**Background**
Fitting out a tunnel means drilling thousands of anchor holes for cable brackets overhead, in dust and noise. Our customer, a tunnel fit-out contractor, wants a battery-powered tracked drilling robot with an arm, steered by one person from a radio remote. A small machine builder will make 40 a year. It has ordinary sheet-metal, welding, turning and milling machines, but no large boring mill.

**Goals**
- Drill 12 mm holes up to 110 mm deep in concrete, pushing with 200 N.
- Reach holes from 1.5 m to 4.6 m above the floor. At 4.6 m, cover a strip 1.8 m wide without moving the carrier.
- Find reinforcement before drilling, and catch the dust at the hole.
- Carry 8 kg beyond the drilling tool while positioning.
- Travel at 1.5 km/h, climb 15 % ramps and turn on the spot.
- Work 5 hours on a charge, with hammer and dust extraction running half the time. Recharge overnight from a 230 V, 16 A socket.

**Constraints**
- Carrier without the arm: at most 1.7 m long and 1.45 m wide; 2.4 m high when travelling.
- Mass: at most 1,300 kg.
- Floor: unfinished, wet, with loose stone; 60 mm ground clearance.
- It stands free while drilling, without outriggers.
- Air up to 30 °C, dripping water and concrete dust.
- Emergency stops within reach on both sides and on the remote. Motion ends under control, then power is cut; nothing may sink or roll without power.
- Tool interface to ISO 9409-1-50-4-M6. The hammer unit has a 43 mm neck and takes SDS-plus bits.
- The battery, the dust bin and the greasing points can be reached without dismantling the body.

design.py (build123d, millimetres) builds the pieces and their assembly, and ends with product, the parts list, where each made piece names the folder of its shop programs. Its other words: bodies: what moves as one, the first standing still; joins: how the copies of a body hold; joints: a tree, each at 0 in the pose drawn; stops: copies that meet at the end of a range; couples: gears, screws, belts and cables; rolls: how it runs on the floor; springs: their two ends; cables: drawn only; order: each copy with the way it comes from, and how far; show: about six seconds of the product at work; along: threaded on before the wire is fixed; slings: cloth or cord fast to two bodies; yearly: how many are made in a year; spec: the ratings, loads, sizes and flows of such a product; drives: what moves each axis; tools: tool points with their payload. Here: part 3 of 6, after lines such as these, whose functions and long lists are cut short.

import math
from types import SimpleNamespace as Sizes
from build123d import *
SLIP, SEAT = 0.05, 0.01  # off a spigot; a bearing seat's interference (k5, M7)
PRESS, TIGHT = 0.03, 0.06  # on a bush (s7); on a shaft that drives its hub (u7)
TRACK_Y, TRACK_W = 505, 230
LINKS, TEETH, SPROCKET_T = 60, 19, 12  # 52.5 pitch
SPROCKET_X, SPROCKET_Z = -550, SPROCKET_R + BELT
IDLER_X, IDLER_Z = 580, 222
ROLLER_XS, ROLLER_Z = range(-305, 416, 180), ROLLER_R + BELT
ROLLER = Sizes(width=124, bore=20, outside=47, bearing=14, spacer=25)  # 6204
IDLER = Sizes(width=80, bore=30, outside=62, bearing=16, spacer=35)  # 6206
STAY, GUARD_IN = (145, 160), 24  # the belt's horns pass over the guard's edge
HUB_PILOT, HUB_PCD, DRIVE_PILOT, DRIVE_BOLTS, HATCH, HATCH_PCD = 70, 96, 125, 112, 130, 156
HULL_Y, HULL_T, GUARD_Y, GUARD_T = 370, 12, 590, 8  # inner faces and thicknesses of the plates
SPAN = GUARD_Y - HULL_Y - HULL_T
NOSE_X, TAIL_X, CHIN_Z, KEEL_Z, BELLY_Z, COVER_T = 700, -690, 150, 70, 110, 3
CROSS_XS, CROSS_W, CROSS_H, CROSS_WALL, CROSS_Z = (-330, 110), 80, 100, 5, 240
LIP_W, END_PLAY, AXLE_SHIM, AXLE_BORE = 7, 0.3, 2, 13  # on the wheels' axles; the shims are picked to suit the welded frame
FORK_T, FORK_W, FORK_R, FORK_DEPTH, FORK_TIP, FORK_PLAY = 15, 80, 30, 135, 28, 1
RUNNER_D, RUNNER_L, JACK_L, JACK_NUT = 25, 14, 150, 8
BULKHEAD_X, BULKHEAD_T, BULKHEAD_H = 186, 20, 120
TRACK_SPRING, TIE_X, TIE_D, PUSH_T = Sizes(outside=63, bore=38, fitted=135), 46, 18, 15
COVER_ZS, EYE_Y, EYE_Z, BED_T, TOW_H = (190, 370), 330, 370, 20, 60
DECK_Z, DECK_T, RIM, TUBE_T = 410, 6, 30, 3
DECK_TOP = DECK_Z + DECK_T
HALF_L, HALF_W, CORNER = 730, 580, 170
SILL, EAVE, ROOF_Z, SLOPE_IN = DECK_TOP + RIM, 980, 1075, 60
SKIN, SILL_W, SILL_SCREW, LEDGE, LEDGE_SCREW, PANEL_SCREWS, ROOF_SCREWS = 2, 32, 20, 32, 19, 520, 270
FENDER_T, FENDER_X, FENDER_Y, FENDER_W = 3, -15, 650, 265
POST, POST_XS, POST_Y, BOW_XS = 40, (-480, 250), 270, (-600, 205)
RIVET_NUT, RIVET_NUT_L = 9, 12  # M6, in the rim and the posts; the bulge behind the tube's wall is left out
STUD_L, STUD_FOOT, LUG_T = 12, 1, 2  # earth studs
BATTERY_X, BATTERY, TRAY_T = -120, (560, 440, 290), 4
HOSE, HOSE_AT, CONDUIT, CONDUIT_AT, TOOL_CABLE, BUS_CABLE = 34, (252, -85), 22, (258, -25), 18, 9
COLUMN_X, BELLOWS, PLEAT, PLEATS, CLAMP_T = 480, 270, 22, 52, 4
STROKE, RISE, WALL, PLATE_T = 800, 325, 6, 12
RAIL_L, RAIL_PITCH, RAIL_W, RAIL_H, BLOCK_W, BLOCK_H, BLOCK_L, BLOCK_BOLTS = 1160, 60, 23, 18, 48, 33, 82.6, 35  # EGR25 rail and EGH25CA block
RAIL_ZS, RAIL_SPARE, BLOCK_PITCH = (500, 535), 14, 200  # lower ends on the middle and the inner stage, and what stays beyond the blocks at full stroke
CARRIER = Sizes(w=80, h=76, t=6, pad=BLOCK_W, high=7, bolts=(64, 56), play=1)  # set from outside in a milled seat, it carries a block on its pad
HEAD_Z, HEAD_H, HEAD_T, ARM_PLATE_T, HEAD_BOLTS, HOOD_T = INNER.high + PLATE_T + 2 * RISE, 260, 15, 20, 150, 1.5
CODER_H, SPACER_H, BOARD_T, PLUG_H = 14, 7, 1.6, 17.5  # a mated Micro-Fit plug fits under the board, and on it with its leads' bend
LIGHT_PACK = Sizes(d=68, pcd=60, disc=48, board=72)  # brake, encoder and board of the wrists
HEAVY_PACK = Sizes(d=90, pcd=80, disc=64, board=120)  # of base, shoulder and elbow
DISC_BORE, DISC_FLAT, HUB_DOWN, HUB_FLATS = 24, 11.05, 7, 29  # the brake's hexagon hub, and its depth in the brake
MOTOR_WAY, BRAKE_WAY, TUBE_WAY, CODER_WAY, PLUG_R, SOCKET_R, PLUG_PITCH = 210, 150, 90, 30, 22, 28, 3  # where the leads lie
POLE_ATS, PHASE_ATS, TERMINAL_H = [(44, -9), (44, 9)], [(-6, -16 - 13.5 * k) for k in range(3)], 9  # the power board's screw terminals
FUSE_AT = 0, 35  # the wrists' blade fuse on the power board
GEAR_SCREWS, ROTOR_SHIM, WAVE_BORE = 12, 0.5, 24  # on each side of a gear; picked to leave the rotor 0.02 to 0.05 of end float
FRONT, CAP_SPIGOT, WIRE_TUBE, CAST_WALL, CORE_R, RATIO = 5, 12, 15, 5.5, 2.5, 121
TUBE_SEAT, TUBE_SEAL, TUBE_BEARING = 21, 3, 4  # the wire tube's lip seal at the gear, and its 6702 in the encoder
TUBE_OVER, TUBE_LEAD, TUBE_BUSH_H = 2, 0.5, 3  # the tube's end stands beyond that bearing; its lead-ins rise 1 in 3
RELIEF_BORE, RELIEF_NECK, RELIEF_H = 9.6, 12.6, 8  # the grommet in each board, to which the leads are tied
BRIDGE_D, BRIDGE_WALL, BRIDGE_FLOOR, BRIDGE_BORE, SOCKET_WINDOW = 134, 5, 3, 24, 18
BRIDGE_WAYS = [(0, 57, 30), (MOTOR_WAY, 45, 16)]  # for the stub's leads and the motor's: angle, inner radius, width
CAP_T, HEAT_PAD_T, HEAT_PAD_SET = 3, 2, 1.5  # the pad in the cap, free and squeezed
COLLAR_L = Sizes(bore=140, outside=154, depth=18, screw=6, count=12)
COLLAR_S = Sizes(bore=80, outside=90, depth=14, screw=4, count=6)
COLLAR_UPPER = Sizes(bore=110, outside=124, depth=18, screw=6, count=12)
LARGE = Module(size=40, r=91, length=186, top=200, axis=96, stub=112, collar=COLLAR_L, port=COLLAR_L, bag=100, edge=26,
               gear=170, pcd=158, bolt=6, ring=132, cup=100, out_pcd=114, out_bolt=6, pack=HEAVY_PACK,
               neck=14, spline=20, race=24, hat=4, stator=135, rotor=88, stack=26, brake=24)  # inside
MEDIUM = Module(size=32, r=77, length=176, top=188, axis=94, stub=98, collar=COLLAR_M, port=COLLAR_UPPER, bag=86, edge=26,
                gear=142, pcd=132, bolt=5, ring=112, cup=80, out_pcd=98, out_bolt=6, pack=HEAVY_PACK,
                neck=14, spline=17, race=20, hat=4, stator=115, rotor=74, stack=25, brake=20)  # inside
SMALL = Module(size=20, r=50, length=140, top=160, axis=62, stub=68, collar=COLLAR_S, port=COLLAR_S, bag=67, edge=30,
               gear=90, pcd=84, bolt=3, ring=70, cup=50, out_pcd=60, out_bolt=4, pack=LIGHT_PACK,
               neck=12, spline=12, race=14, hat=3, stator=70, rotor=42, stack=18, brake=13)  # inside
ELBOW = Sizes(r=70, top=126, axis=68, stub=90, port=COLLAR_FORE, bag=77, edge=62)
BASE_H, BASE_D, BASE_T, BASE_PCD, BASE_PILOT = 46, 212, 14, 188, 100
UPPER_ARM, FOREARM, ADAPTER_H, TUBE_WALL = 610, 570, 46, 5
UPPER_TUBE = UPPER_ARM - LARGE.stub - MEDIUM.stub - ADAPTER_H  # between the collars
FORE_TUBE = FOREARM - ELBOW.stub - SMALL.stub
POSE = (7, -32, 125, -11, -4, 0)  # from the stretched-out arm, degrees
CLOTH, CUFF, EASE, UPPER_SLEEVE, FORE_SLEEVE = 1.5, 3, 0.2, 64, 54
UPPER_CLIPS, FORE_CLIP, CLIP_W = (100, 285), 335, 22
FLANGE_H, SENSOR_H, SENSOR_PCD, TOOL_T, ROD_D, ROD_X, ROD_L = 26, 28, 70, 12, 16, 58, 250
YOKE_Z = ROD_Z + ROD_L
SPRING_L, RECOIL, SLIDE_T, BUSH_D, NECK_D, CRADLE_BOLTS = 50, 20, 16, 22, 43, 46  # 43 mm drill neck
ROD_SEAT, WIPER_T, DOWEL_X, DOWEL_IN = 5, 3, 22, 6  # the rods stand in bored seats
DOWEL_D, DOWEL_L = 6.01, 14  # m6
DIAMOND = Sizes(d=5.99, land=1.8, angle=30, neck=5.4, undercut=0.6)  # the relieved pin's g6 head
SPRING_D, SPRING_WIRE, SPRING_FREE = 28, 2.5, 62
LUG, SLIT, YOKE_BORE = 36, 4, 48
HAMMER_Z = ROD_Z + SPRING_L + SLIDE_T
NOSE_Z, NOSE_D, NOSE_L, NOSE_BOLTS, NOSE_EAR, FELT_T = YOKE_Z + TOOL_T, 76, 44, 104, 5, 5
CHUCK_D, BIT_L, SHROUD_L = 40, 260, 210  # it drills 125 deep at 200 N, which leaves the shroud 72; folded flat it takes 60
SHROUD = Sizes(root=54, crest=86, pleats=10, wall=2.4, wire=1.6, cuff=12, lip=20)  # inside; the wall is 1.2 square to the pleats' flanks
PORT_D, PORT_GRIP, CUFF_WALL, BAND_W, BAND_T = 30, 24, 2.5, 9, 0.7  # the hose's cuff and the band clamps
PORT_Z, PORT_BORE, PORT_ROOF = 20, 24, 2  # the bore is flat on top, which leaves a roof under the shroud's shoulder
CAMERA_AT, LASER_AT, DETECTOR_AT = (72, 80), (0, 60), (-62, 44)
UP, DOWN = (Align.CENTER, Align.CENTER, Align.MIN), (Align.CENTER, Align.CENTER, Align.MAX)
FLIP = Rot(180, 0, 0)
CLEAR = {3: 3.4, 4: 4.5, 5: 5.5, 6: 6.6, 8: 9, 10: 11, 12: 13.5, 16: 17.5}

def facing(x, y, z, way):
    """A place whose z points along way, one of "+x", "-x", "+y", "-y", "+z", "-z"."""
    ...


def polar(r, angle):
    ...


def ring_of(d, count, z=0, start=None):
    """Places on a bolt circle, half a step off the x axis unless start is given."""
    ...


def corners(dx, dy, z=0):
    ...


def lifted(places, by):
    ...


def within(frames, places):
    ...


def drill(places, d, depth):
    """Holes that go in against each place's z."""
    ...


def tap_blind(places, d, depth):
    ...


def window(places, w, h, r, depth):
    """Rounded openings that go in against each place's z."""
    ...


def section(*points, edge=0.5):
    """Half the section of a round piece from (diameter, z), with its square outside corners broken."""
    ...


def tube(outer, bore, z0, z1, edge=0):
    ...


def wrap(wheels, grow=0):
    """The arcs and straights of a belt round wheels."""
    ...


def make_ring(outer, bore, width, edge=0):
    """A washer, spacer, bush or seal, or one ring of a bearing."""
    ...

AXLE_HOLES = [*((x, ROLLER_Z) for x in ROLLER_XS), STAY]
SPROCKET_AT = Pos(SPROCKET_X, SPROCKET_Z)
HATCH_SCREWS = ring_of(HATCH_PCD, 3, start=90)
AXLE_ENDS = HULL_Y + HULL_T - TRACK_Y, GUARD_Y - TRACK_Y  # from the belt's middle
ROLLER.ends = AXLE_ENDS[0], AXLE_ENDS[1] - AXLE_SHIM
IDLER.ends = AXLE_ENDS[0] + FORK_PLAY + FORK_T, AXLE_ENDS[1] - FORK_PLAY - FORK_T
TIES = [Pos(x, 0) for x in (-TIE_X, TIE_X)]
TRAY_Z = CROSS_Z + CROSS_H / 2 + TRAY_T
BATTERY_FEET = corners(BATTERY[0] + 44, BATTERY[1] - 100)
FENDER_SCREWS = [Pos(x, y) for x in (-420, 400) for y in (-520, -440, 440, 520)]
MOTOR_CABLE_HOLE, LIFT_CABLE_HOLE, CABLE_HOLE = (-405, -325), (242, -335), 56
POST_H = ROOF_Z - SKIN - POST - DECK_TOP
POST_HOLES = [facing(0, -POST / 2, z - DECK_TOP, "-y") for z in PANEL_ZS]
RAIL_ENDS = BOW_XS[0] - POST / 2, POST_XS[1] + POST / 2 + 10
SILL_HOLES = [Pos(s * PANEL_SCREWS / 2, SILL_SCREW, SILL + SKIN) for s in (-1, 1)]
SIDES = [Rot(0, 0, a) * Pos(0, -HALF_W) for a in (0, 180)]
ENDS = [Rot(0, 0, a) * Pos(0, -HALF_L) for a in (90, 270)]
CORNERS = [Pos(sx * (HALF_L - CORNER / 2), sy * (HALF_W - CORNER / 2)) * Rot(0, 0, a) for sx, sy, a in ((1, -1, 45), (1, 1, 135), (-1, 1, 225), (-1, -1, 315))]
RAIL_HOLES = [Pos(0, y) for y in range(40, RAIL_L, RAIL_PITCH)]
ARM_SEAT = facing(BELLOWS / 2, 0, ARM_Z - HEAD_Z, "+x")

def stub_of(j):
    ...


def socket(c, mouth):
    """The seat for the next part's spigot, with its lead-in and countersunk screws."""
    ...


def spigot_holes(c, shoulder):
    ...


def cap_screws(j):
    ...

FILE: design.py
def lead_way(j):
    """Where the motor's leads leave the stator, and their hole."""
    return polar(j.stator / 2 - 6, MOTOR_WAY), 9 if j.heavy else 6


def make_motor_can(j):
    z, step = j.shield_z + 3, j.floor_z - 8
    with BuildPart() as can:
        revolve(section((j.stator, z), (j.gear - SLIP, z), (j.gear - SLIP, j.seat_z), (j.can, j.seat_z), (j.can, j.brake_z), (34, j.brake_z), (34, j.floor_z + 7 + ROTOR_SHIM), (37 - SEAT, j.floor_z + 7 + ROTOR_SHIM), (37 - SEAT, j.floor_z),
                        (j.stator - 2, j.floor_z), (j.stator - 2, step), (j.stator, step)))
        drill(ring_of(j.pcd, GEAR_SCREWS, j.seat_z), CLEAR[j.bolt], 4)
        drill(ring_of(j.pack.pcd, 3, j.brake_z, 0), 3, 10)
        drill([Pos(*lead_way(j)[0], j.brake_z)], lead_way(j)[1], 10)
    return can.part


def make_stator(j):
    low, high, d, bore = j.shield_z + 16, j.floor_z - 8, j.stator - 0.04, j.rotor + 1
    with BuildPart() as stator:
        revolve(section((bore, low), (bore + 4, low), (bore + 4, low - 5), (d - 4, low - 5), (d - 4, low), (d, low), (d, high), (d - 4, high), (d - 4, high + 5), (bore + 4, high + 5), (bore + 4, high), (bore, high), edge=0))
    return stator.part


def make_rotor(j):
    with BuildPart() as rotor:
        revolve(tube(j.rotor, 28, j.shield_z + 16, j.floor_z - 8))
    return rotor.part


def make_rotor_shaft(j):
    wave, seat, magnet, hub, coder, bore, lip = WAVE_BORE + TIGHT, 25 + SEAT, 27.96, DISC_BORE - 0.04, 21.96, 17.5, j.neck + 4 + TUBE_SEAL
    front, rear, disc, end = j.shield_z, j.floor_z, j.coder_z - HUB_DOWN, j.coder_z + 3.2
    with BuildPart() as shaft:
        revolve(section((bore, lip), (TUBE_SEAT, lip), (TUBE_SEAT, j.neck + 4), (wave, j.neck + 4), (wave, j.race_z + 6), (24.9, j.race_z + 6), (24.9, front + 1), (seat, front + 2), (seat, front + 10), (28.4, front + 10),
                        (28.4, front + 12), (32, front + 12), (32, front + 16), (magnet, front + 16), (magnet, rear), (seat, rear), (seat, rear + 8), (24.9, rear + 9), (24.9, disc), (hub, disc), (hub, j.coder_z + 0.7),
                        (coder, j.coder_z + 0.7), (coder, end), (bore, end), edge=0.3))
        with Locations((DISC_FLAT, 0, disc)):  # the flat drives the brake's hub, which slides on by hand
            Box(2, DISC_BORE, 8, align=(Align.MIN, Align.CENTER, Align.MIN), mode=Mode.SUBTRACT)
    return shaft.part


def make_wire_tube(j, d=WIRE_TUBE + SEAT):
    """Ground outside, for its seal and its bearing, which both go on over a lead-in."""
    bore, tip, length = WIRE_TUBE - 2, WIRE_TUBE - 2 * TUBE_LEAD, j.coder_z + CODER_H + TUBE_OVER
    run, edge = 3 * (d - tip) / 2, 0.3
    with BuildPart() as wire_tube:
        revolve(section((bore, edge), (bore + 2 * edge, 0), (tip, 0), (d, run), (d, length - run), (tip, length), (bore + 2 * edge, length), (bore, length - edge), edge=0))
    return wire_tube.part


def make_tube_bush():
    """Lines the wire tube's mouth at the output."""
    shank, bore = WIRE_TUBE - 2 + PRESS, WIRE_TUBE - 3.6
    with BuildPart() as bush:
        revolve(section((bore, 8), (bore, 0), (bore + 1, 1 - TUBE_BUSH_H), (bore + 3, -TUBE_BUSH_H), (18, -TUBE_BUSH_H), (18, 0), (shank, 0), (shank, 8), edge=0.3))
    return bush.part


def make_strain_relief():  # without its slit
    """Lines the board's hole and holds the leads on the axis, 1.7 off the turning tube's rim, so that they only twist, along the tube's length."""
    rim, top = WIRE_TUBE + 2, BOARD_T + RELIEF_H
    with BuildPart() as grommet:
        revolve(section((RELIEF_BORE + 2, -2), (rim - 1, -2), (rim, 0), (WIRE_TUBE, 0), (WIRE_TUBE, BOARD_T), (rim, BOARD_T), (rim, BOARD_T + 1.5), (RELIEF_NECK, BOARD_T + 1.5), (RELIEF_NECK, top - 3),
                        (RELIEF_NECK + 2, top), (RELIEF_BORE + 2, top), (RELIEF_BORE, top - 3), (RELIEF_BORE, 0), edge=0))
    return grommet.part


def notch(angle, root, width, top, depth):
    """A way for a lead, from the radius root outward."""
    with Locations(Pos(0, 0, top) * Rot(0, 0, angle) * Pos(root, 0)):
        Box(HEAVY_PACK.d / 2, width, depth, align=(Align.MIN, Align.CENTER, Align.MAX), mode=Mode.SUBTRACT)


def make_brake(j):
    """Its springs press the disc between armature and counter plate."""
    pack, bore = j.pack, 35
    with BuildPart() as brake:
        revolve(section((bore, 0), (pack.d, 0), (pack.d, j.brake), (bore, j.brake), (bore, j.brake - 2), (pack.disc + 1, j.brake - 2), (pack.disc + 1, j.brake - 6.4), (bore, j.brake - 6.4), edge=0))
        drill(ring_of(pack.pcd, 3, j.brake, 0), CLEAR[3], j.brake)
        drill(ring_of(pack.pcd, 3, j.brake, 0), 6, j.brake - 6)
        drill(ring_of(pack.pcd, 3, j.brake), 3, 8)
        if not j.heavy:
            notch(MOTOR_WAY, 25, 12, j.brake, j.brake)
    return brake.part


def make_brake_hub():
    with BuildPart() as hub:
        with BuildSketch():
            Circle(DISC_BORE / 2)
            with Locations((DISC_FLAT + 0.02, 0)):
                Rectangle(2, DISC_BORE, align=(Align.MIN, Align.CENTER), mode=Mode.SUBTRACT)
        bore = extrude(amount=HUB_DOWN, mode=Mode.PRIVATE)
        with BuildSketch():
            RegularPolygon(HUB_FLATS / 2, 6, major_radius=False)
        extrude(amount=HUB_DOWN - 1)
        add(bore, mode=Mode.SUBTRACT)
    return hub.part


def make_brake_disc(pack):
    """Slides on its hub, so that both faces grip and no spring force goes into the rotor's bearings."""
    with BuildPart() as disc:
        with BuildSketch():
            Circle(pack.disc / 2)
            RegularPolygon(HUB_FLATS / 2 + SLIP, 6, major_radius=False, mode=Mode.SUBTRACT)
        extrude(amount=4)
    return disc.part


def make_encoder(pack):
    """Read heads between the two rings, and over them the seat of the wire tube's bearing."""
    floor, seat = CODER_H - TUBE_BEARING, TUBE_SEAT - SEAT
    with BuildPart() as head:
        revolve(section((38, 0), (pack.d, 0), (pack.d, CODER_H), (seat, CODER_H), (seat, floor), (19.5, floor), (19.5, 9), (38, 9), (38, 5.4), (24, 5.4), (24, 3.8), (38, 3.8), edge=0))
        drill(ring_of(pack.pcd, 3, CODER_H), CLEAR[3], CODER_H)
        for angle, depth in ((MOTOR_WAY, CODER_H), (BRAKE_WAY, CODER_H), (CODER_WAY, 5))[pack is HEAVY_PACK:]:
            notch(angle, 20, 14, CODER_H, depth)
    return head.part


def joint_board(pack):
    with BuildPart() as board:
        revolve(tube(pack.board, WIRE_TUBE, 0, BOARD_T))
        drill(ring_of(pack.pcd, 3, BOARD_T), 3.2, BOARD_T)
        if pack is HEAVY_PACK:  # the fuse holder's peg, and the notch that the motor's leads come up through
            drill([Pos(*FUSE_AT, BOARD_T)], 2.4, BOARD_T)
            with BuildSketch():
                with Locations(polar(pack.board / 2, MOTOR_WAY)):
                    SlotCenterToCenter(pack.board - MEDIUM.stator + 12, 10, rotation=MOTOR_WAY)
            extrude(amount=BOARD_T, mode=Mode.SUBTRACT)
    return board.part


def make_driver_board():
    return joint_board(LIGHT_PACK)


def make_power_board():
    return joint_board(HEAVY_PACK)


BRIDGE_H = LARGE.top - CAP_T - HEAT_PAD_SET - LARGE.coder_z - CODER_H  # the same in the elbow
SOCKET_WINDOWS = [Pos(*polar(SOCKET_R, angle), BRIDGE_FLOOR) for angle in (CODER_WAY, BRAKE_WAY)]
BRIDGE_NOTCHES = [(Rot(0, 0, angle) * Pos(root + width, 0, BRIDGE_H), 2 * width, width, 7) for angle, root, width in BRIDGE_WAYS]


def make_heat_bridge():
    """A cup round the power board. Its floor takes the stage's 13 W through gap filler, and its rim gives them to the cap: 1.6 K/W in all.
    With the brake held at half its voltage, a joint at rated torque stands 38 K over the tunnel's air."""
    room = BRIDGE_D - 2 * BRIDGE_WALL
    with BuildPart() as bridge:
        revolve(section((BRIDGE_BORE, 0), (BRIDGE_D, 0), (BRIDGE_D, BRIDGE_H), (room, BRIDGE_H), (room, BRIDGE_FLOOR), (BRIDGE_BORE, BRIDGE_FLOOR)))
        drill(ring_of(HEAVY_PACK.pcd, 3, BRIDGE_FLOOR), CLEAR[3], BRIDGE_FLOOR)
        drill(SOCKET_WINDOWS, SOCKET_WINDOW, BRIDGE_FLOOR)
        for at, *size in BRIDGE_NOTCHES:
            window([at], *size, BRIDGE_H)
    return bridge.part


def make_gap_filler():
    """Under the three half bridges, round their ceramic capacitors."""
    x, y = PHASE_ATS[1]
    with BuildPart() as filler:
        with BuildSketch():
            with Locations((x - 4, y - 3)):
                RectangleRounded(52, 40, 4)
            Circle(HEAVY_PACK.board / 2 - 1, mode=Mode.INTERSECT)
            with Locations(*((x + 14.4, y - 1.7) for x, y in PHASE_ATS)):
                Rectangle(5.6, 7, mode=Mode.SUBTRACT)
        extrude(amount=SPACER_H - BRIDGE_FLOOR)
    return filler.part


def make_cap(j):
    fit, room, low, groove = j.rear - SLIP, j.rear - 7, j.length - CAP_SPIGOT, j.rear - 2.3
    with BuildPart() as cap:
        revolve(section((0, j.top - CAP_T), (room, j.top - CAP_T), (room, low), (fit, low), (fit, low + 1.5), (groove, low + 1.5), (groove, low + 3.5), (fit, low + 3.5), (fit, j.length), (2 * j.r, j.length), (2 * j.r, j.top - 6), (2 * j.r - 12, j.top), (0, j.top), edge=0.3))
        drill(lifted(cap_screws(j), -3), 3, 5)
    return cap.part


def make_o_ring(j):
    """Stretched into the cap's groove, where the bore squeezes it by 23%."""
    with BuildPart() as ring:
        with BuildSketch(Plane.XZ):
            with Locations((j.rear / 2 - 0.575, 0)):
                Circle(0.75)
        revolve()
    return ring.part


def make_arm_base():
    c = COLLAR_L
    with BuildPart() as base:
        revolve(section((84, -4), (BASE_PILOT - SLIP, -4), (BASE_PILOT - SLIP, 0), (BASE_D, 0), (BASE_D, BASE_T), (c.outside, BASE_T), (c.outside, BASE_H), (c.bore - 6, BASE_H), (c.bore - 6, 10), (84, 10)))
        socket(c, Pos(0, 0, BASE_H))
        drill(ring_of(BASE_PCD, 4, BASE_T), CLEAR[10], BASE_T)
    return base.part


def make_adapter():
    """From the shoulder's collar down to the upper arm's tube."""
    big, small = COLLAR_L, COLLAR_UPPER
    with BuildPart() as adapter:
        revolve(section((big.bore - 15, -big.depth), (big.bore - SLIP, -big.depth), (big.bore - SLIP, 0), (big.outside, 0), (big.outside, 4), (small.outside, 26), (small.outside, ADAPTER_H), (small.bore - 8, ADAPTER_H), (small.bore - 8, 20), (big.bore - 15, 2)))
        socket(small, Pos(0, 0, ADAPTER_H))
        spigot_holes(big, Location())
    return adapter.part


def link_tube(c, far, length):
    """Drawn tube, its ends skimmed to fit the two collars."""
    low, high, fit = -c.depth - 0.5, length + far.depth + 0.5, c.bore - SLIP
    with BuildPart() as link:
        revolve(section((c.bore - 2 * TUBE_WALL, low), (fit, low), (fit, 1), (c.bore, 2), (c.bore, length - 2), (fit, length - 1), (fit, high), (c.bore - 2 * TUBE_WALL, high)))
        spigot_holes(c, Location())
        spigot_holes(far, Pos(0, 0, length) * FLIP)
    return link.part


def make_upper_tube():
    return link_tube(COLLAR_UPPER, MEDIUM.port, UPPER_TUBE)


def make_fore_tube():
    return link_tube(ELBOW.port, SMALL.port, FORE_TUBE)


def make_tool_flange():
    """ISO 9409-1-50-4-M6."""
    c = COLLAR_S
    with BuildPart() as flange:
        revolve(section((c.bore, 0), (c.outside, 0), (c.outside, 19), (63, 19), (63, FLANGE_H), (31.5, FLANGE_H), (31.5, FLANGE_H - 6), (16, FLANGE_H - 6), (16, c.depth + 0.5), (c.bore, c.depth + 0.5)))
        socket(c, FLIP)
        drill(ring_of(50, 4, FLANGE_H), 6, FLANGE_H)
        drill([Pos(25, 0, FLANGE_H)], 6, FLANGE_H)
    return flange.part


# ---------------------------------------------------------------- jacket
def bag(rows, less, at, snug=math.inf):
    """Half a cloth tube, on the +y side, through rows of (place along z, radius, slant of the fold).
    Where it is wider than snug, it hangs toward -x."""
    hoops = []
    for z, r, slant in rows:
        r, hoop = r - less, at * Pos(min(snug - r, 0) / 2, 0, z) * Rot(0, slant, 0)
        hoops.append(Wire([Edge.make_three_point_arc((r, 0), (0, r), (-r, 0)), Edge.make_line((-r, 0), (r, 0))]).moved(hoop))
    return Solid.make_loft(hoops)


def boot_form(j, less=0, past=0):
    """The room inside (less = CLOTH) or outside a joint's boot, its two cuffs drawn out by past."""
    cuff, neck, crown, edge = j.r + EASE + CLOTH, j.port.outside / 2 + EASE + CLOTH, j.top + 6, j.edge
    start, end = CUFF - past, j.stub - CUFF + past
    swell = [(0.3, 0), (0.68, 2), (0.72, 4), (1, 5), (0.85, 5), (1, 3), (1.1, 0), (0.9, -3), (1.05, -3), (1, -1)][::3 if j is ELBOW else 1]
    step = (crown - edge - CUFF - 8) / (len(swell) + 1)
    barrel = [(start, cuff, 0), (CUFF + 4, cuff, 0), (CUFF + 8, cuff + 0.3, 0), *((CUFF + 8 + step * (k + 1), cuff + (j.bag - cuff) * full, slant) for k, (full, slant) in enumerate(swell))]
    barrel += [(crown - edge + (edge - less) * math.sin(math.radians(a)), j.bag - edge + less + (edge - less) * math.cos(math.radians(a)), 0) for a in (0, 20, 40, 58, 74, 88)]
    wide = neck + 5
    stub = [(0, neck, 0), (0.25 * j.stub, wide - 2, 0), (0.5 * j.stub, wide, 0), (0.7 * j.stub, wide, 0), (0.85 * j.stub, neck + 3, 0), (end, neck, 0)]
    return bag(barrel, less, Location(), cuff).fuse(bag(stub, less, facing(0, 0, j.axis, "+x")))


def make_boot(j, side):
    """The half of a joint's boot on that side of y."""
    with BuildPart() as half:
        add(boot_form(j))
        add(boot_form(j, CLOTH, 1), mode=Mode.SUBTRACT)
        if side < 0:
            mirror(about=Plane.XZ, mode=Mode.REPLACE)
    return half.part

def folds(r, length, first, last):
    """Radius and place along a sleeve that is gathered in folds and widens to the cuffs of two collars."""
    count, first, last = round(length / 24), first.outside / 2 + EASE + CLOTH, last.outside / 2 + EASE + CLOTH
    flare = lambda gap, cuff: (cuff + 4 - r) * max(0, 1 - gap / 75) ** 1.5
    rows = [(r + flare(z, first) + flare(length - z, last) - 1.8 * (k % 2) * (1 < k < count - 1), z) for k in range(1, count) for z in [length * k / count]]
    return [(first, -CUFF), (first + 1.5, 6), *rows, (last + 1.5, length - 6), (last, length + CUFF)]


SLEEVES = {"upper": folds(UPPER_SLEEVE, UPPER_TUBE + ADAPTER_H, LARGE.port, MEDIUM.port), "fore": folds(FORE_SLEEVE, FORE_TUBE, ELBOW.port, SMALL.port),
           "base": [(LARGE.r + EASE + CLOTH + out, z) for out, z in ((7, -20), (8, -15), (5.5, -9), (2.5, -3), (0, CUFF))]}


def sleeve_side(link, less=0):
    return Edge.make_spline([Vector(r - less, 0, z) for r, z in SLEEVES[link]])


def make_sleeve(link):
    """The half on the +y side."""
    outside, inside = sleeve_side(link), sleeve_side(link, CLOTH)
    with BuildPart() as half:
        revolve(Face(Wire([outside, Edge.make_line(outside @ 1, inside @ 1), inside, Edge.make_line(inside @ 0, outside @ 0)])), revolution_arc=180)
    return half.part


def clip_eyes(r):
    """Where the hose, the tool cable and the camera's lead pass a strap of radius r."""
    return [polar(r + d / 2 + 7, angle) for d, angle in ((HOSE, 0), (TOOL_CABLE, 32), (BUS_CABLE, 52))]


def make_hose_clip(r, hose):
    """A strap round a sleeve, whose eyes grip the two cables and perhaps the hose, so that each joint keeps its loop."""
    eyes = list(zip(clip_eyes(r), (HOSE, TOOL_CABLE, BUS_CABLE)))[not hose:]
    with BuildPart() as clip:
        with BuildSketch():
            Circle(r + 3)
            for at, d in eyes:
                with Locations(at):
                    Circle(d / 2 + 6)
                    Circle(d / 2, mode=Mode.SUBTRACT)
            Circle(r, mode=Mode.SUBTRACT)
        extrude(amount=CLIP_W / 2, both=True)
    return clip.part


# ---------------------------------------------------------------- drill head: z along the bit, y up
RODS = [Pos(x, 0) for x in (-ROD_X, ROD_X)]
CRADLE_HOLES = [Pos(0, s * CRADLE_BOLTS / 2) for s in (-1, 1)]
NOSE_HOLES = ring_of(NOSE_BOLTS, 2, start=45)
DOWELS = [Pos(x, 0) for x in (-DOWEL_X, DOWEL_X)]
CAMERA_HOLES = [Pos(*CAMERA_AT) * Pos(0, y) for y in (-12, 12)]
LASER_HOLES = [Pos(*LASER_AT) * Pos(x, 0) for x in (-9, 9)]
DETECTOR_HOLES = [Pos(*DETECTOR_AT) * Pos(x, 0) for x in (-12, 12)]
YOKE_HOLES, SUNK = [at * FLIP for at in CAMERA_HOLES + LASER_HOLES + DETECTOR_HOLES], 4.4
PINCH = facing(-LUG / 2, NECK_D / 2 + 15, SLIDE_T / 2, "-x")
HAMMER_L = YOKE_Z - SLIDE_T - HAMMER_Z
PORT = facing(0, -NOSE_D / 2 - 34, PORT_Z, "-y")


def make_force_sensor():
    with BuildPart() as sensor:
        revolve(section((0, -4), (31.5 - SLIP, -4), (31.5 - SLIP, 0), (86, 0), (86, SENSOR_H), (0, SENSOR_H)))
        drill(ring_of(50, 4, SENSOR_H), CLEAR[6], SENSOR_H)
        drill(ring_of(50, 4, SENSOR_H), 11, SENSOR_H - 10)
        drill([Pos(25, 0, 8)], 6.05, 8)
        drill(ring_of(SENSOR_PCD, 4, SENSOR_H, 0), 6, 12)
        drill(lifted(DOWELS, SENSOR_H), 6.05, 9)
    return sensor.part


def make_dowel():
    with BuildPart() as dowel:
        revolve(section((0, 0), (DOWEL_D, 0), (DOWEL_D, DOWEL_L), (0, DOWEL_L), edge=0.6))
    return dowel.part


def make_diamond_pin():
    """Its head is relieved along x, toward the round dowel: it only keeps the plate from turning, and takes up the error in the holes' distance."""
    slope, shank = math.tan(math.radians(DIAMOND.angle)), DOWEL_IN - DIAMOND.undercut
    waist = (DIAMOND.land + math.sqrt(DIAMOND.d ** 2 - DIAMOND.land ** 2) * slope) / 2
    with BuildPart() as pin:
        revolve(section((0, 0), (DOWEL_D, 0), (DOWEL_D, shank), (DIAMOND.neck, shank), (DIAMOND.neck, DOWEL_IN), (DIAMOND.d, DOWEL_IN), (DIAMOND.d, DOWEL_L), (0, DOWEL_L), edge=0.6))
        with BuildSketch(Plane.XY.offset(DOWEL_IN)):
            Circle(DOWEL_D)
            Polygon((waist, 0), (0, waist / slope), (-waist, 0), (0, -waist / slope), align=None, mode=Mode.SUBTRACT)
        extrude(amount=DOWEL_L - DOWEL_IN, mode=Mode.SUBTRACT)
    return pin.part


def rod_bar(waist):
    """The outline that the plates on the rods share."""
    return Face(Wire(wrap([(-ROD_X, 0, 18), (0, 0, waist), (ROD_X, 0, 18), (0, 0, waist)])))


def make_tool_plate():
    with BuildPart() as plate:
        extrude(rod_bar(46), amount=TOOL_T, dir=(0, 0, 1))
        drill(lifted(RODS, TOOL_T), CLEAR[8], TOOL_T)
        drill(ring_of(SENSOR_PCD, 4, TOOL_T, 0), CLEAR[6], TOOL_T)
        drill(lifted([Pos(0, 0), *DOWELS], TOOL_T), 6, TOOL_T)
        drill(lifted(RODS, TOOL_T), ROD_D, ROD_SEAT)
    return plate.part


def make_guide_rod():
    """Hard-chromed shafting, h6, with a lead-in at each end."""
    low, high = -ROD_SEAT, ROD_L + ROD_SEAT
    with BuildPart() as rod:
        revolve(section((0, low), (ROD_D - SEAT, low), (ROD_D - SEAT, high), (0, high), edge=1))
        tap_blind([Pos(0, 0, high), Pos(0, 0, low) * FLIP], 8, 16)
    return rod.part


def make_recoil_spring():
    return make_ring(SPRING_D, SPRING_D - 2 * SPRING_WIRE, SPRING_L)


def make_cradle():
    with BuildPart() as cradle:
        extrude(rod_bar(36), amount=SLIDE_T, dir=(0, 0, 1))
        drill(lifted(RODS, SLIDE_T), BUSH_D, SLIDE_T)
        drill(lifted(CRADLE_HOLES, SLIDE_T), CLEAR[6], SLIDE_T)
    return cradle.part


def neck_outline():
    with BuildSketch() as shape:
        add(rod_bar(30))
        RectangleRounded(LUG, NECK_D / 2 + 24, 2, align=(Align.CENTER, Align.MIN))
        fillet([v for v in vertices() if abs(abs(v.X) - LUG / 2) < 0.01 and 20 < v.Y < 30], 4)
    return shape.face()


def make_neck_clamp():
    with BuildPart() as clamp:
        extrude(neck_outline(), amount=SLIDE_T, dir=(0, 0, 1))
        drill([Pos(0, 0, SLIDE_T)], NECK_D, SLIDE_T)
        Box(SLIT, 2 * NECK_D, SLIDE_T, align=(Align.CENTER, Align.MIN, Align.MIN), mode=Mode.SUBTRACT)
        drill(lifted(RODS, SLIDE_T), BUSH_D, SLIDE_T)
        drill([PINCH], 6, LUG)
        drill([PINCH], CLEAR[6], LUG / 2)
    return clamp.part


def make_yoke():
    with BuildPart() as yoke:
        with BuildSketch():
            add(Face(Wire(wrap([(-ROD_X, 0, 22), (-20, -20, 34), (ROD_X, 0, 22), (CAMERA_AT[0], CAMERA_AT[1] + 10, 16), (DETECTOR_AT[0] - 4, DETECTOR_AT[1] + 4, 20)]))))
        extrude(amount=TOOL_T)
        drill([Pos(0, 0, TOOL_T)], YOKE_BORE, TOOL_T)
        drill(lifted(RODS, TOOL_T), CLEAR[8], TOOL_T)
        drill([rod * FLIP for rod in RODS], ROD_D, ROD_SEAT)
        drill(lifted(NOSE_HOLES, TOOL_T), 5, TOOL_T)
        drill(YOKE_HOLES, CLEAR[4], TOOL_T)
        drill(YOKE_HOLES, 8, SUNK)
    return yoke.part


def make_hammer():
    """Gear case along z with the motor hanging under it."""
    with BuildPart() as hammer:
        revolve(section((0, 0), (70, 0), (80, 8), (80, 95), (62, HAMMER_L - 20), (56, HAMMER_L), (NECK_D - 0.02, HAMMER_L), (NECK_D - 0.02, HAMMER_L + 20), (24, HAMMER_L + 20), (24, HAMMER_L - 30), (0, HAMMER_L - 30), edge=0))
        with Locations(facing(0, 0, 48, "-y")):
            Cylinder(36, 100, align=UP)
        with Locations(facing(0, -100, 48, "-y")):
            Cone(36, 28, 14, align=UP)
        drill([at * FLIP for at in CRADLE_HOLES], 6, 12)
    return hammer.part


def make_chuck():
    """Spindle and SDS-plus chuck."""
    with BuildPart() as chuck:
        revolve(section((0, HAMMER_L - 29.5), (24 - SLIP, HAMMER_L - 29.5), (24 - SLIP, HAMMER_L + 21), (CHUCK_D, HAMMER_L + 21), (CHUCK_D, HAMMER_L + 56), (26, HAMMER_L + 66), (10.05, HAMMER_L + 66), (10.05, HAMMER_L + 18), (0, HAMMER_L + 18), edge=0))
        with Locations(*((x, 0, HAMMER_L + 31) for x in (-7.5, 7.5))):  # sprung locking balls
            Sphere(3)
    return chuck.part


def make_bit():  # without its flutes and its two drive grooves
    with BuildPart() as bit:
        revolve(section((0, 0), (10, 0), (10, 55), (12, 60), (12, BIT_L - 3), (0, BIT_L), edge=0))
        with Locations(*((x, 0, 11) for x in (-5, 5))):  # SDS-plus locking grooves
            Box(3, 6, 20, align=UP, mode=Mode.SUBTRACT)
    return bit.part


def make_suction_nose():
    """Two thumb screws free it, and then a hand reaches the chuck's sleeve. A felt ring on that sleeve shuts its back."""
    with BuildPart() as nose:
        with BuildSketch():
            SlotCenterToCenter(NOSE_BOLTS, 18, rotation=45)
            Circle(30, mode=Mode.SUBTRACT)
        extrude(amount=NOSE_EAR)
        revolve(section((52, 0), (NOSE_D, 0), (NOSE_D, NOSE_L - 12), (NOSE_D - 12, NOSE_L - 12), (NOSE_D - 12, NOSE_L), (NOSE_D - 20, NOSE_L), (NOSE_D - 20, NOSE_L - 12), (NOSE_D - 8, NOSE_L - 18), (NOSE_D - 8, 14),
                        (46, FELT_T + 3), (46, FELT_T), (52, FELT_T)))
        with Locations(PORT):
            Cylinder(PORT_D / 2, 38, align=DOWN)
            with Locations((0, 0, 0), (0, 0, -4)):  # barbs, ahead of the clamp
                Cone(PORT_D / 2 + 0.8, PORT_D / 2, 4, align=DOWN)
        with BuildSketch(Plane(PORT)):
            Circle(PORT_BORE / 2)
            with Locations((0, NOSE_L - SHROUD.cuff - PORT_ROOF - PORT_Z)):
                Rectangle(PORT_BORE, PORT_BORE, align=(Align.CENTER, Align.MIN), mode=Mode.SUBTRACT)
        extrude(amount=-48, mode=Mode.SUBTRACT)
        drill(lifted(NOSE_HOLES, NOSE_EAR), CLEAR[5], NOSE_EAR)
    return nose.part


def make_thumb_screw():
    with BuildPart() as screw:
        revolve(section((0, -16), (5, -16), (5, 0), (10, 0), (10, 7.5), (20, 7.5), (20, 11.5), (0, 11.5), edge=0))
    return screw.part


SHROUD_BORE, SHROUD_PITCH = NOSE_D - 12, (SHROUD_L - SHROUD.lip) / SHROUD.pleats
LIP_Z = SHROUD.cuff + SHROUD_L - SHROUD.lip
SHROUD_RINGS = [Pos(0, 0, SHROUD.cuff + (k + 0.5) * SHROUD_PITCH) for k in range(SHROUD.pleats)]


def make_shroud():
    """Deep pleats that fold flat as the bit goes in, and spring back. A steel ring in each crest bears the suction."""
    cuff, folds = SHROUD_BORE - 1.4, 2 * SHROUD.pleats  # stretched onto the nose and the lip
    pleats = [(SHROUD.crest if k % 2 else SHROUD.root, SHROUD.cuff + k * SHROUD_PITCH / 2) for k in range(1, folds)]
    inside = [(cuff, 0), (cuff, SHROUD.cuff), *pleats, (cuff, LIP_Z), (cuff, LIP_Z + 8)]
    with BuildPart() as shroud:
        revolve(section(*inside, *((d + 2 * SHROUD.wall, z) for d, z in inside[::-1]), edge=0))
    return shroud.part


def make_shroud_ring():
    with BuildPart() as ring:
        Torus(SHROUD.crest / 2 - SHROUD.wire, SHROUD.wire / 2)
    return ring.part


def make_shroud_lip():
    """Its hub rides on the bit. The air comes in by its notches, across the hole's mouth: 1120 mm2, which drop 0.5 kPa at 23 l/s."""
    bore, rim = SHROUD_BORE - 4, SHROUD_BORE + 4
    with BuildPart() as lip:
        revolve(section((bore, 0), (SHROUD_BORE, 0), (SHROUD_BORE, 8), (rim, 8), (rim, SHROUD.lip), (bore, SHROUD.lip), edge=0))
        with BuildSketch():
            Circle(11.5)
            with PolarLocations(bore / 4, 3):
                Rectangle(bore / 2 + 1, 4)
            Circle(8.5, mode=Mode.SUBTRACT)
        extrude(amount=5)
        with Locations((0, 0, SHROUD.lip)):
            with PolarLocations(SHROUD_BORE / 2, 8):
                Box(10, 14, 10, align=DOWN, mode=Mode.SUBTRACT)
    return lip.part


def make_hose_cuff():
    """The hose's moulded end, which goes over the nose's barbs."""
    rim = HOSE + 2 * CUFF_WALL
    with BuildPart() as cuff:
        revolve(section((PORT_D, -PORT_GRIP), (PORT_D + 2 * CUFF_WALL, -PORT_GRIP), (PORT_D + 2 * CUFF_WALL, -4), (rim, 0), (rim, 26), (HOSE, 26), (HOSE, 0), (PORT_D, 0), edge=0))
    return cuff.part


def make_band_clamp(d):  # without its worm
    """Drawn 0.4 into the rubber of diameter d that it squeezes."""
    r = d / 2 - 0.4
    with BuildPart() as clamp:
        revolve(tube(2 * (r + BAND_T), 2 * r, 0, BAND_W))
        with Locations((r + BAND_T / 2, 0, 0)):
            Box(9, 18, BAND_W, align=(Align.MIN, Align.CENTER, Align.MIN))
    return clamp.part


def make_rebar_detector():
    """It looks sideways and stands 39 beyond all else there: the wrist turns its pad onto the wall and sweeps it, with the bit along the wall."""
    (x, y), pad = DETECTOR_AT, -125
    with BuildPart() as detector:
        with BuildSketch():
            with Locations(((pad + x + 18) / 2, y)):
                RectangleRounded(x + 18 - pad, 36, 6)
        extrude(amount=40)
        with BuildSketch(Plane(facing(pad, y, 20, "-x"))):
            RectangleRounded(50, 60, 8)
        extrude(amount=-14)
        drill([at * FLIP for at in DETECTOR_HOLES], 4, 10)
    return detector.part


def make_tool_sensor(size, holes, lenses):
    """A camera or laser that is screwed to the yoke's face from behind."""
    w, h, depth, up = size
    middle = (holes[0].position + holes[1].position) / 2
    with BuildPart() as sensor:
        with BuildSketch():
            with Locations(middle + Vector(0, up)):
                RectangleRounded(w, h, 6)
        extrude(amount=depth)
        drill([Pos(middle + Vector(0, up + y, depth)) for y in lenses], 16, 2)
        drill([at * FLIP for at in holes], 4, 10)
    return sensor.part


# ---------------------------------------------------------------- where the copies stand
UPRIGHT = Rot(90, 0, 0)  # a plate drawn in x and y stands in x and z, its thickness toward -y
TRACKS = [Pos(0, -TRACK_Y) * UPRIGHT, Pos(0, TRACK_Y) * UPRIGHT]  # right, left


def across(x, z, y):
    """For the right track and the left: a place at y from the middle, looking outward."""
    return [facing(x, -y, z, "-y"), facing(x, y, z, "+y")]


COLUMN = Pos(COLUMN_X, 0)
STAGE_2, STAGE_3, HEAD = COLUMN * Pos(0, 0, RISE), COLUMN * Pos(0, 0, 2 * RISE), COLUMN * Pos(0, 0, HEAD_Z)
BASE = HEAD * ARM_SEAT
J1 = BASE * Pos(0, 0, BASE_H) * Rot(0, 0, POSE[0])
J2 = J1 * stub_of(LARGE) * Rot(0, 0, 180 - POSE[1])
J3 = J2 * Pos(UPPER_ARM, 0, LARGE.axis - MEDIUM.axis) * Rot(0, 0, 180)
KNUCKLE = J3 * FLIP * Rot(0, 0, 180 + POSE[2])
J4 = KNUCKLE * Pos(FOREARM, 0, ELBOW.axis - SMALL.axis) * Rot(0, 0, 180)
J5 = J4 * Rot(0, 0, POSE[3] - 90) * stub_of(SMALL).inverse()
J6 = J5 * Rot(0, 0, POSE[4] - 90) * stub_of(SMALL).inverse()
TOOL = J6 * Rot(0, 0, 180 + POSE[5]) * FLIP
UPPER, FORE = J2 * stub_of(LARGE), KNUCKLE * stub_of(ELBOW)

# The six joints: size, the housing's frame and link, and the output flange's frame and link
JOINTS = {"base": Sizes(j=LARGE, at=J1, case="shoulder", out=BASE * Pos(0, 0, BASE_H), other="head"),
          "shoulder": Sizes(j=LARGE, at=J2, case="upper arm", out=J1 * stub_of(LARGE), other="shoulder"),
          "elbow": Sizes(j=MEDIUM, at=J3, case="upper arm", out=KNUCKLE * FLIP, other="forearm"),
          "wrist 1": Sizes(j=SMALL, at=J4, case="forearm", out=J5 * stub_of(SMALL), other="wrist 1"),
          "wrist 2": Sizes(j=SMALL, at=J5, case="wrist 1", out=J6 * stub_of(SMALL), other="wrist 2"),
          "wrist 3": Sizes(j=SMALL, at=J6, case="wrist 2", out=TOOL * FLIP, other="tool")}
AT, ON = {}, {}  # each piece's places; each body's copies


def stand(name, places, body="chassis"):
    """Notes copies of a piece on a body, and gives their names."""
    first = len(AT.setdefault(name, []))
    AT[name] += places
    copies = [f"{name}-{first + k + 1}" for k in range(len(places))]
    ON.setdefault(body, []).extend(copies)
    return copies


def place_of(copy):
    name, _, number = copy.rpartition("-")
    return AT[name][int(number) - 1]


def point(frame, *xyz):
    return [round(v, 4) for v in (frame * Pos(*xyz)).position]


def heading(frame, *xyz):
    return [round(v, 6) for v in (frame * Pos(*xyz)).position - frame.position]


def put(copies, travel, way=(0, 0, 1), together=False):
    """Steps that bring copies in along way, in their own frames; those that come the same way share a step."""
    steps = {}
    for copy in copies:
        steps.setdefault(tuple(heading(place_of(copies[0] if together else copy), *way)), []).append(copy)
    return [{"put": alike, "from": list(side), "travel": travel} for side, alike in steps.items()]


def bring(copies, *moves):
    """One step, by straight moves from the copies' place outward."""
    return [{"put": copies, "path": [list(move) for move in moves]}]


def group(name, steps, *moves):
    return [{"group": name, "steps": steps}, *bring(["@" + name], *moves)]


def first(*copies):
    return [{"put": list(copies)}]


JOINS = []


def join(how, one, *others):
    JOINS.extend([one, other, how] for other in others)


DECK_EARTHS, SHELL_EARTH, ROOF_EARTH = [Pos(630, -260, DECK_TOP), Pos(-640, 290, DECK_TOP)], facing(HALF_L - SKIN, -260, 520, "-x"), facing(560, -300, ROOF_Z - SKIN, "-z")


def earth(sheet, *places):
    """Studs that are welded on and kept bare of paint, each with a lug and a nut."""
    studs = stand("Earth stud", list(places))
    for pin in studs:
        join("weld", pin, sheet)
    return put(studs, 15) + put(stand("Earth lug", lifted(places, STUD_FOOT)), 15) + put(stand("Earth nut", lifted(places, STUD_FOOT + LUG_T)), 15)


def build_frame():
    """The welded hull, deck and body frame (MAG fillet welds)."""
    right, left = stand("Hull side", [Pos(0, y) * UPRIGHT for y in (-HULL_Y, HULL_Y + HULL_T)])
    belly, = stand("Belly", [Location()])
    bed, = stand("Column bed", [COLUMN * Pos(0, 0, DECK_Z - BED_T)])
    bar, = stand("Tow bar", [facing(NOSE_X, 0, EYE_Z, "+x")])
    members = stand("Cross member", [facing(x, 0, CROSS_Z, "-y") for x in CROSS_XS])
    guards = stand("Track guard", [Pos(0, y) * UPRIGHT for y in (-GUARD_Y, GUARD_Y + GUARD_T)])
    bulkheads = stand("Bulkhead", [Pos(BULKHEAD_X, s * (GUARD_Y - SPAN / 2), IDLER_Z) * Rot(90 - 90 * s, 0, 0) * Rot(0, 90, 0) for s in (-1, 1)])
    guides = stand("Spring guide", [facing(BULKHEAD_X, s * TRACK_Y, IDLER_Z, "+x") for s in (-1, 1)])
    tray, = stand("Battery tray", [Pos(BATTERY_X, 0, TRAY_Z)])
    deck, = stand("Deck", [Pos(0, 0, DECK_Z)])
    rims = [copy for name, walls in (("Side rim", SIDES), ("End rim", ENDS), ("Corner rim", CORNERS)) for copy in stand(name, lifted(walls, DECK_TOP))]
    posts = stand("Post", [Pos(x, y, DECK_TOP) for y in (-POST_Y, POST_Y) for x in POST_XS])
    top = DECK_TOP + POST_H + POST / 2
    rails = stand("Roof rail", [facing(sum(RAIL_ENDS) / 2, y, top, "+x") for y in (-POST_Y, POST_Y)])
    bows = stand("Roof bow", [facing(x, 0, top, "+y") for x in BOW_XS])
    for side, guard, bulkhead, guide in zip((right, left), guards, bulkheads, guides):
        join("weld", bulkhead, guide)
        join("weld", side, belly, bed, bar, *members, bulkhead, deck)
        join("weld", guard, *members, bulkhead)
    nuts = stand("Tray nut", [Pos(BATTERY_X, 0, TRAY_Z - TRAY_T) * foot * FLIP for foot in BATTERY_FEET])
    join("weld", tray, *members, *nuts)
    join("weld", deck, *rims, *posts)
    for k, rail in enumerate(rails):
        join("weld", rail, *posts[2 * k:2 * k + 2], *bows)
    fittings = []
    for tube_copy, holes in [*((rim, lifted(SILL_HOLES, -SKIN - DECK_TOP)) for rim in rims[:4]), *((post, POST_HOLES) for post in (*posts[:2], posts[3]))]:
        rivets = stand("Rivet nut", within([place_of(tube_copy)], lifted(holes, -RIVET_NUT_L)))
        join("crimp", tube_copy, *rivets)
        fittings += rivets
    grommets = stand("Deck grommet", [Pos(*hole, DECK_TOP) for hole in (MOTOR_CABLE_HOLE, LIFT_CABLE_HOLE)])
    join("snap", deck, *grommets)
    return [*first(right), *bring([belly, bed], (0, 60, 0)), *bring([bar], (60, 0, 0)), *bring([left], (0, 60, 0)), *bring(members, (0, -1250, 0)),
            *bring(bulkheads[:1], (0, -260, 0)), *bring(bulkheads[1:], (0, 260, 0)), *put(guides, 40), *bring(guards[:1], (0, -40, 0)), *bring(guards[1:], (0, 40, 0)),
            *group("tray", first(tray) + put(nuts, 10), (0, 0, 160)), *bring([deck], (0, 0, 40)), *bring(rims[:4], (0, 0, 60)), *bring(rims[4:] + posts, (0, 0, 60)), *bring(rails, (0, 0, 60)), *bring(bows, (0, 0, 60)),
            *earth(deck, *DECK_EARTHS), *put(fittings + grommets, 20)]


def build_wheel(name, kind, w, at, *moves, carrier="chassis", fork=()):
    """A roller or idler: a sealed bearing is pressed into each end, over the axle, and a lip seal after it, with grease between."""
    wheel, = stand(kind, [at], name)
    shaft, = stand(kind + " axle", [at], carrier)
    h, bearing = w.width / 2 - LIP_W, "Wheel bearing" if w is ROLLER else "Idler bearing"
    seats, ends = [at * Pos(0, 0, -h), at * Pos(0, 0, h - w.bearing)], lifted([at * FLIP, at], h)
    outer, inner, seals = stand(bearing + " outer", seats, name), stand(bearing + " inner", seats, carrier), stand(kind + " seal", ends, name)
    join("press", wheel, *outer, *seals)
    join("press", shaft, *inner)
    steps = [*first(wheel), *put([outer[0], inner[0]], 30, (0, 0, -1)), *put([shaft], 200), *put([outer[1], inner[1]], 90), *put(seals, 100)]
    for end, place in zip(("inner", "outer"), ends):
        spacer = stand(f"{kind} {end} spacer", [place], carrier)
        join("glue", shaft, *spacer)  # retaining compound, so that no water creeps in under it
        steps += put(spacer, 100)
    return group(name, steps + put(fork, 160, (-1, 0, 0)), *moves)


def build_tensioner(body, y):
    """The tie bolts draw the spring up to its sleeves. Two nuts, locked on each other, turn the jack screw and push the fork; a third locks it in the plate."""
    seat, fitted = facing(BULKHEAD_X + BULKHEAD_T, y, IDLER_Z, "+x"), TRACK_SPRING.fitted
    ties, front, web = within([seat], TIES), fitted + PUSH_T, facing(IDLER_X - FORK_DEPTH, y, IDLER_Z, "+x")
    steps = put(stand("Track spring", [seat]), 140) + put(stand("Spring plate", lifted([seat], fitted), body), 20) + put(stand("Tie sleeve", ties), 160)
    steps += put(stand("Tie washer", lifted(ties, front)), 10) + put(stand("Tie bolt", lifted(ties, front + 3)), 190)
    jack = first(*stand("Jack screw", lifted([web], FORK_T), body))
    for nut in (web * Pos(0, 0, -JACK_NUT), web * Pos(0, 0, -2 * JACK_NUT), seat * Pos(0, 0, front)):
        jack += put(stand("Jack nut", [nut], body), JACK_L, (0, 0, -1))
    return steps + group(body + " jack", jack, (70, 0, 0))


def build_track(side):
    name, out = ("right", "left")[side], 2 * side - 1
    on = lambda x, z, y: across(x, z, y)[side]
    drive, face = on(SPROCKET_X, SPROCKET_Z, HULL_Y), TRACK_Y - HULL_Y + SPROCKET_T / 2
    sprocket = stand("Sprocket", [TRACKS[side] * SPROCKET_AT * Pos(0, 0, -SPROCKET_T / 2)], name + " sprocket")
    unit = stand("Wheel drive", [drive]) + stand("Wheel drive hub", [drive], name + " sprocket")
    steps = [*bring(sprocket, (-330, 0, 0)), *bring(unit, (0, -150 * out, 0), (-260, 0, 0))]
    steps += bring(stand("Drive bolt", within([drive * Pos(0, 0, -16) * FLIP], corners(DRIVE_BOLTS, DRIVE_BOLTS))), (0, -260 * out, 0), (-260, 0, 0))
    steps += put(stand("Sprocket bolt", within([drive], ring_of(HUB_PCD, 6, face)), name + " sprocket"), 110)
    hatch = TRACKS[side] * SPROCKET_AT * Pos(0, 0, -out * (AXLE_ENDS[1] + GUARD_T)) * (Rot(0, 180, 0) if side else Location())
    steps += put(stand("Hub cover", [hatch]), 20) + put(stand("Hub cover screw", within([hatch], lifted(HATCH_SCREWS, COVER_T))), 20)
    idler, carrier = on(IDLER_X, IDLER_Z, TRACK_Y), name + " tensioner"
    steps += build_tensioner(carrier, out * TRACK_Y)
    steps += build_wheel(name + " idler", "Idler", IDLER, idler, (300, 0, 0), carrier=carrier, fork=stand("Idler fork", [idler], carrier))
    legs = [on(IDLER_X, IDLER_Z, GUARD_Y - FORK_PLAY), on(IDLER_X, IDLER_Z, HULL_Y + HULL_T + FORK_PLAY) * FLIP]
    steps += put(stand("Idler runner", legs, carrier), 20) + put(stand("Idler washer", lifted(legs, RUNNER_L), carrier), 20)
    steps += put(stand("Idler bolt", lifted(legs[:1], RUNNER_L + 2.5), carrier), 270) + put(stand("Idler nut", lifted(legs[1:], RUNNER_L + 2.5), carrier), 30)
    steps += bring(stand("Roller axle", [on(*STAY, TRACK_Y)]), (0, 0, -160))
    for k, x in enumerate(ROLLER_XS):
        steps += build_wheel(f"{name} roller {k + 1}", "Roller", ROLLER, on(x, ROLLER_Z, TRACK_Y), (0, 0, -160))
    steps += bring(stand("Axle shim", [on(x, z, GUARD_Y - AXLE_SHIM) for x, z in AXLE_HOLES]), (0, 0, -160))
    steps += put(stand("Stay washer", [on(*STAY, GUARD_Y + GUARD_T)]), 20)
    steps += put(stand("Axle bolt", [on(x, z, GUARD_Y + GUARD_T + 3 * ((x, z) == STAY)) for x, z in AXLE_HOLES]), 240)
    return steps + [{"put": stand("Track belt", [TRACKS[side]]), "in_place": "wound"}]  # an endless belt, levered on with the idler let off, which gives it 100 of slack


def build_fender(side):
    fender, = stand(("Right fender", "Left fender")[side], [Pos(FENDER_X, 0)])
    holes = [at for at in FENDER_SCREWS if (at.position.Y > 0) == side]
    nuts = stand("Fender nut", [at * Pos(0, 0, DECK_Z - FENDER_T) * FLIP for at in holes])
    join("press", fender, *nuts)
    return group(fender[:-2].lower(), [*first(fender), *put(nuts, 10)], (0, 0, -2), (0, 300 * (2 * side - 1), 0)) + put(stand("Fender screw", lifted(holes, DECK_TOP)), 25)


def build_rails(rails, body, frame, blocks, block_body, block_frame):
    """Two blocks slide onto each rail, which is laid in its seat against the reference edge. They are pushed aside for the screws under them."""
    steps = []
    for k, seat in enumerate(within([frame], rails)):
        rail, pair = stand("Rail", [seat], body), stand("Rail block", within([block_frame], blocks[2 * k:2 * k + 2]), block_body)
        steps += group(f"{body} rail {k + 1}", first(*rail) + put(pair[:1], RAIL_L, (0, 1, 0)) + put(pair[1:], RAIL_L, (0, 1, 0)), heading(seat, 0, 0, 40))
        screws = stand("Rail screw", within([seat], lifted(RAIL_HOLES, RAIL_H - 9)), body)
        covered = [screw for screw in screws if any(abs(place_of(screw).position.Z - place_of(block).position.Z) < BLOCK_PITCH / 4 for block in pair)]
        steps += put([screw for screw in screws if screw not in covered], 30)
        steps += [{**step, "aside": dict.fromkeys(pair, [0, 0, -BLOCK_PITCH / 2])} for step in put(covered, 30)]
    return steps


def flanged(name, size, seats, body="chassis"):
    """Pieces that go into a tube's windows from outside, and their screws."""
    return put(stand(name, [at * FLIP for at in seats], body), size.high + 10, (0, 0, -1)) + put(stand("Flange screw", within(seats, corners(*size.bolts, size.t)), body), 20)


def carriers(seats, body="chassis"):
    return flanged("Block carrier", CARRIER, seats, body) + put(stand("Block screw", within(seats, corners(BLOCK_BOLTS, BLOCK_BOLTS, CARRIER.t)), body), 25)


def anchor_nuts(anchors, plate, body="chassis"):
    under = [at * Pos(0, 0, -plate) * FLIP for at in anchors]
    return put(stand("Anchor nut", under, body), 30) + put(stand("Anchor lock nut", lifted(under, 6.8), body), 30)
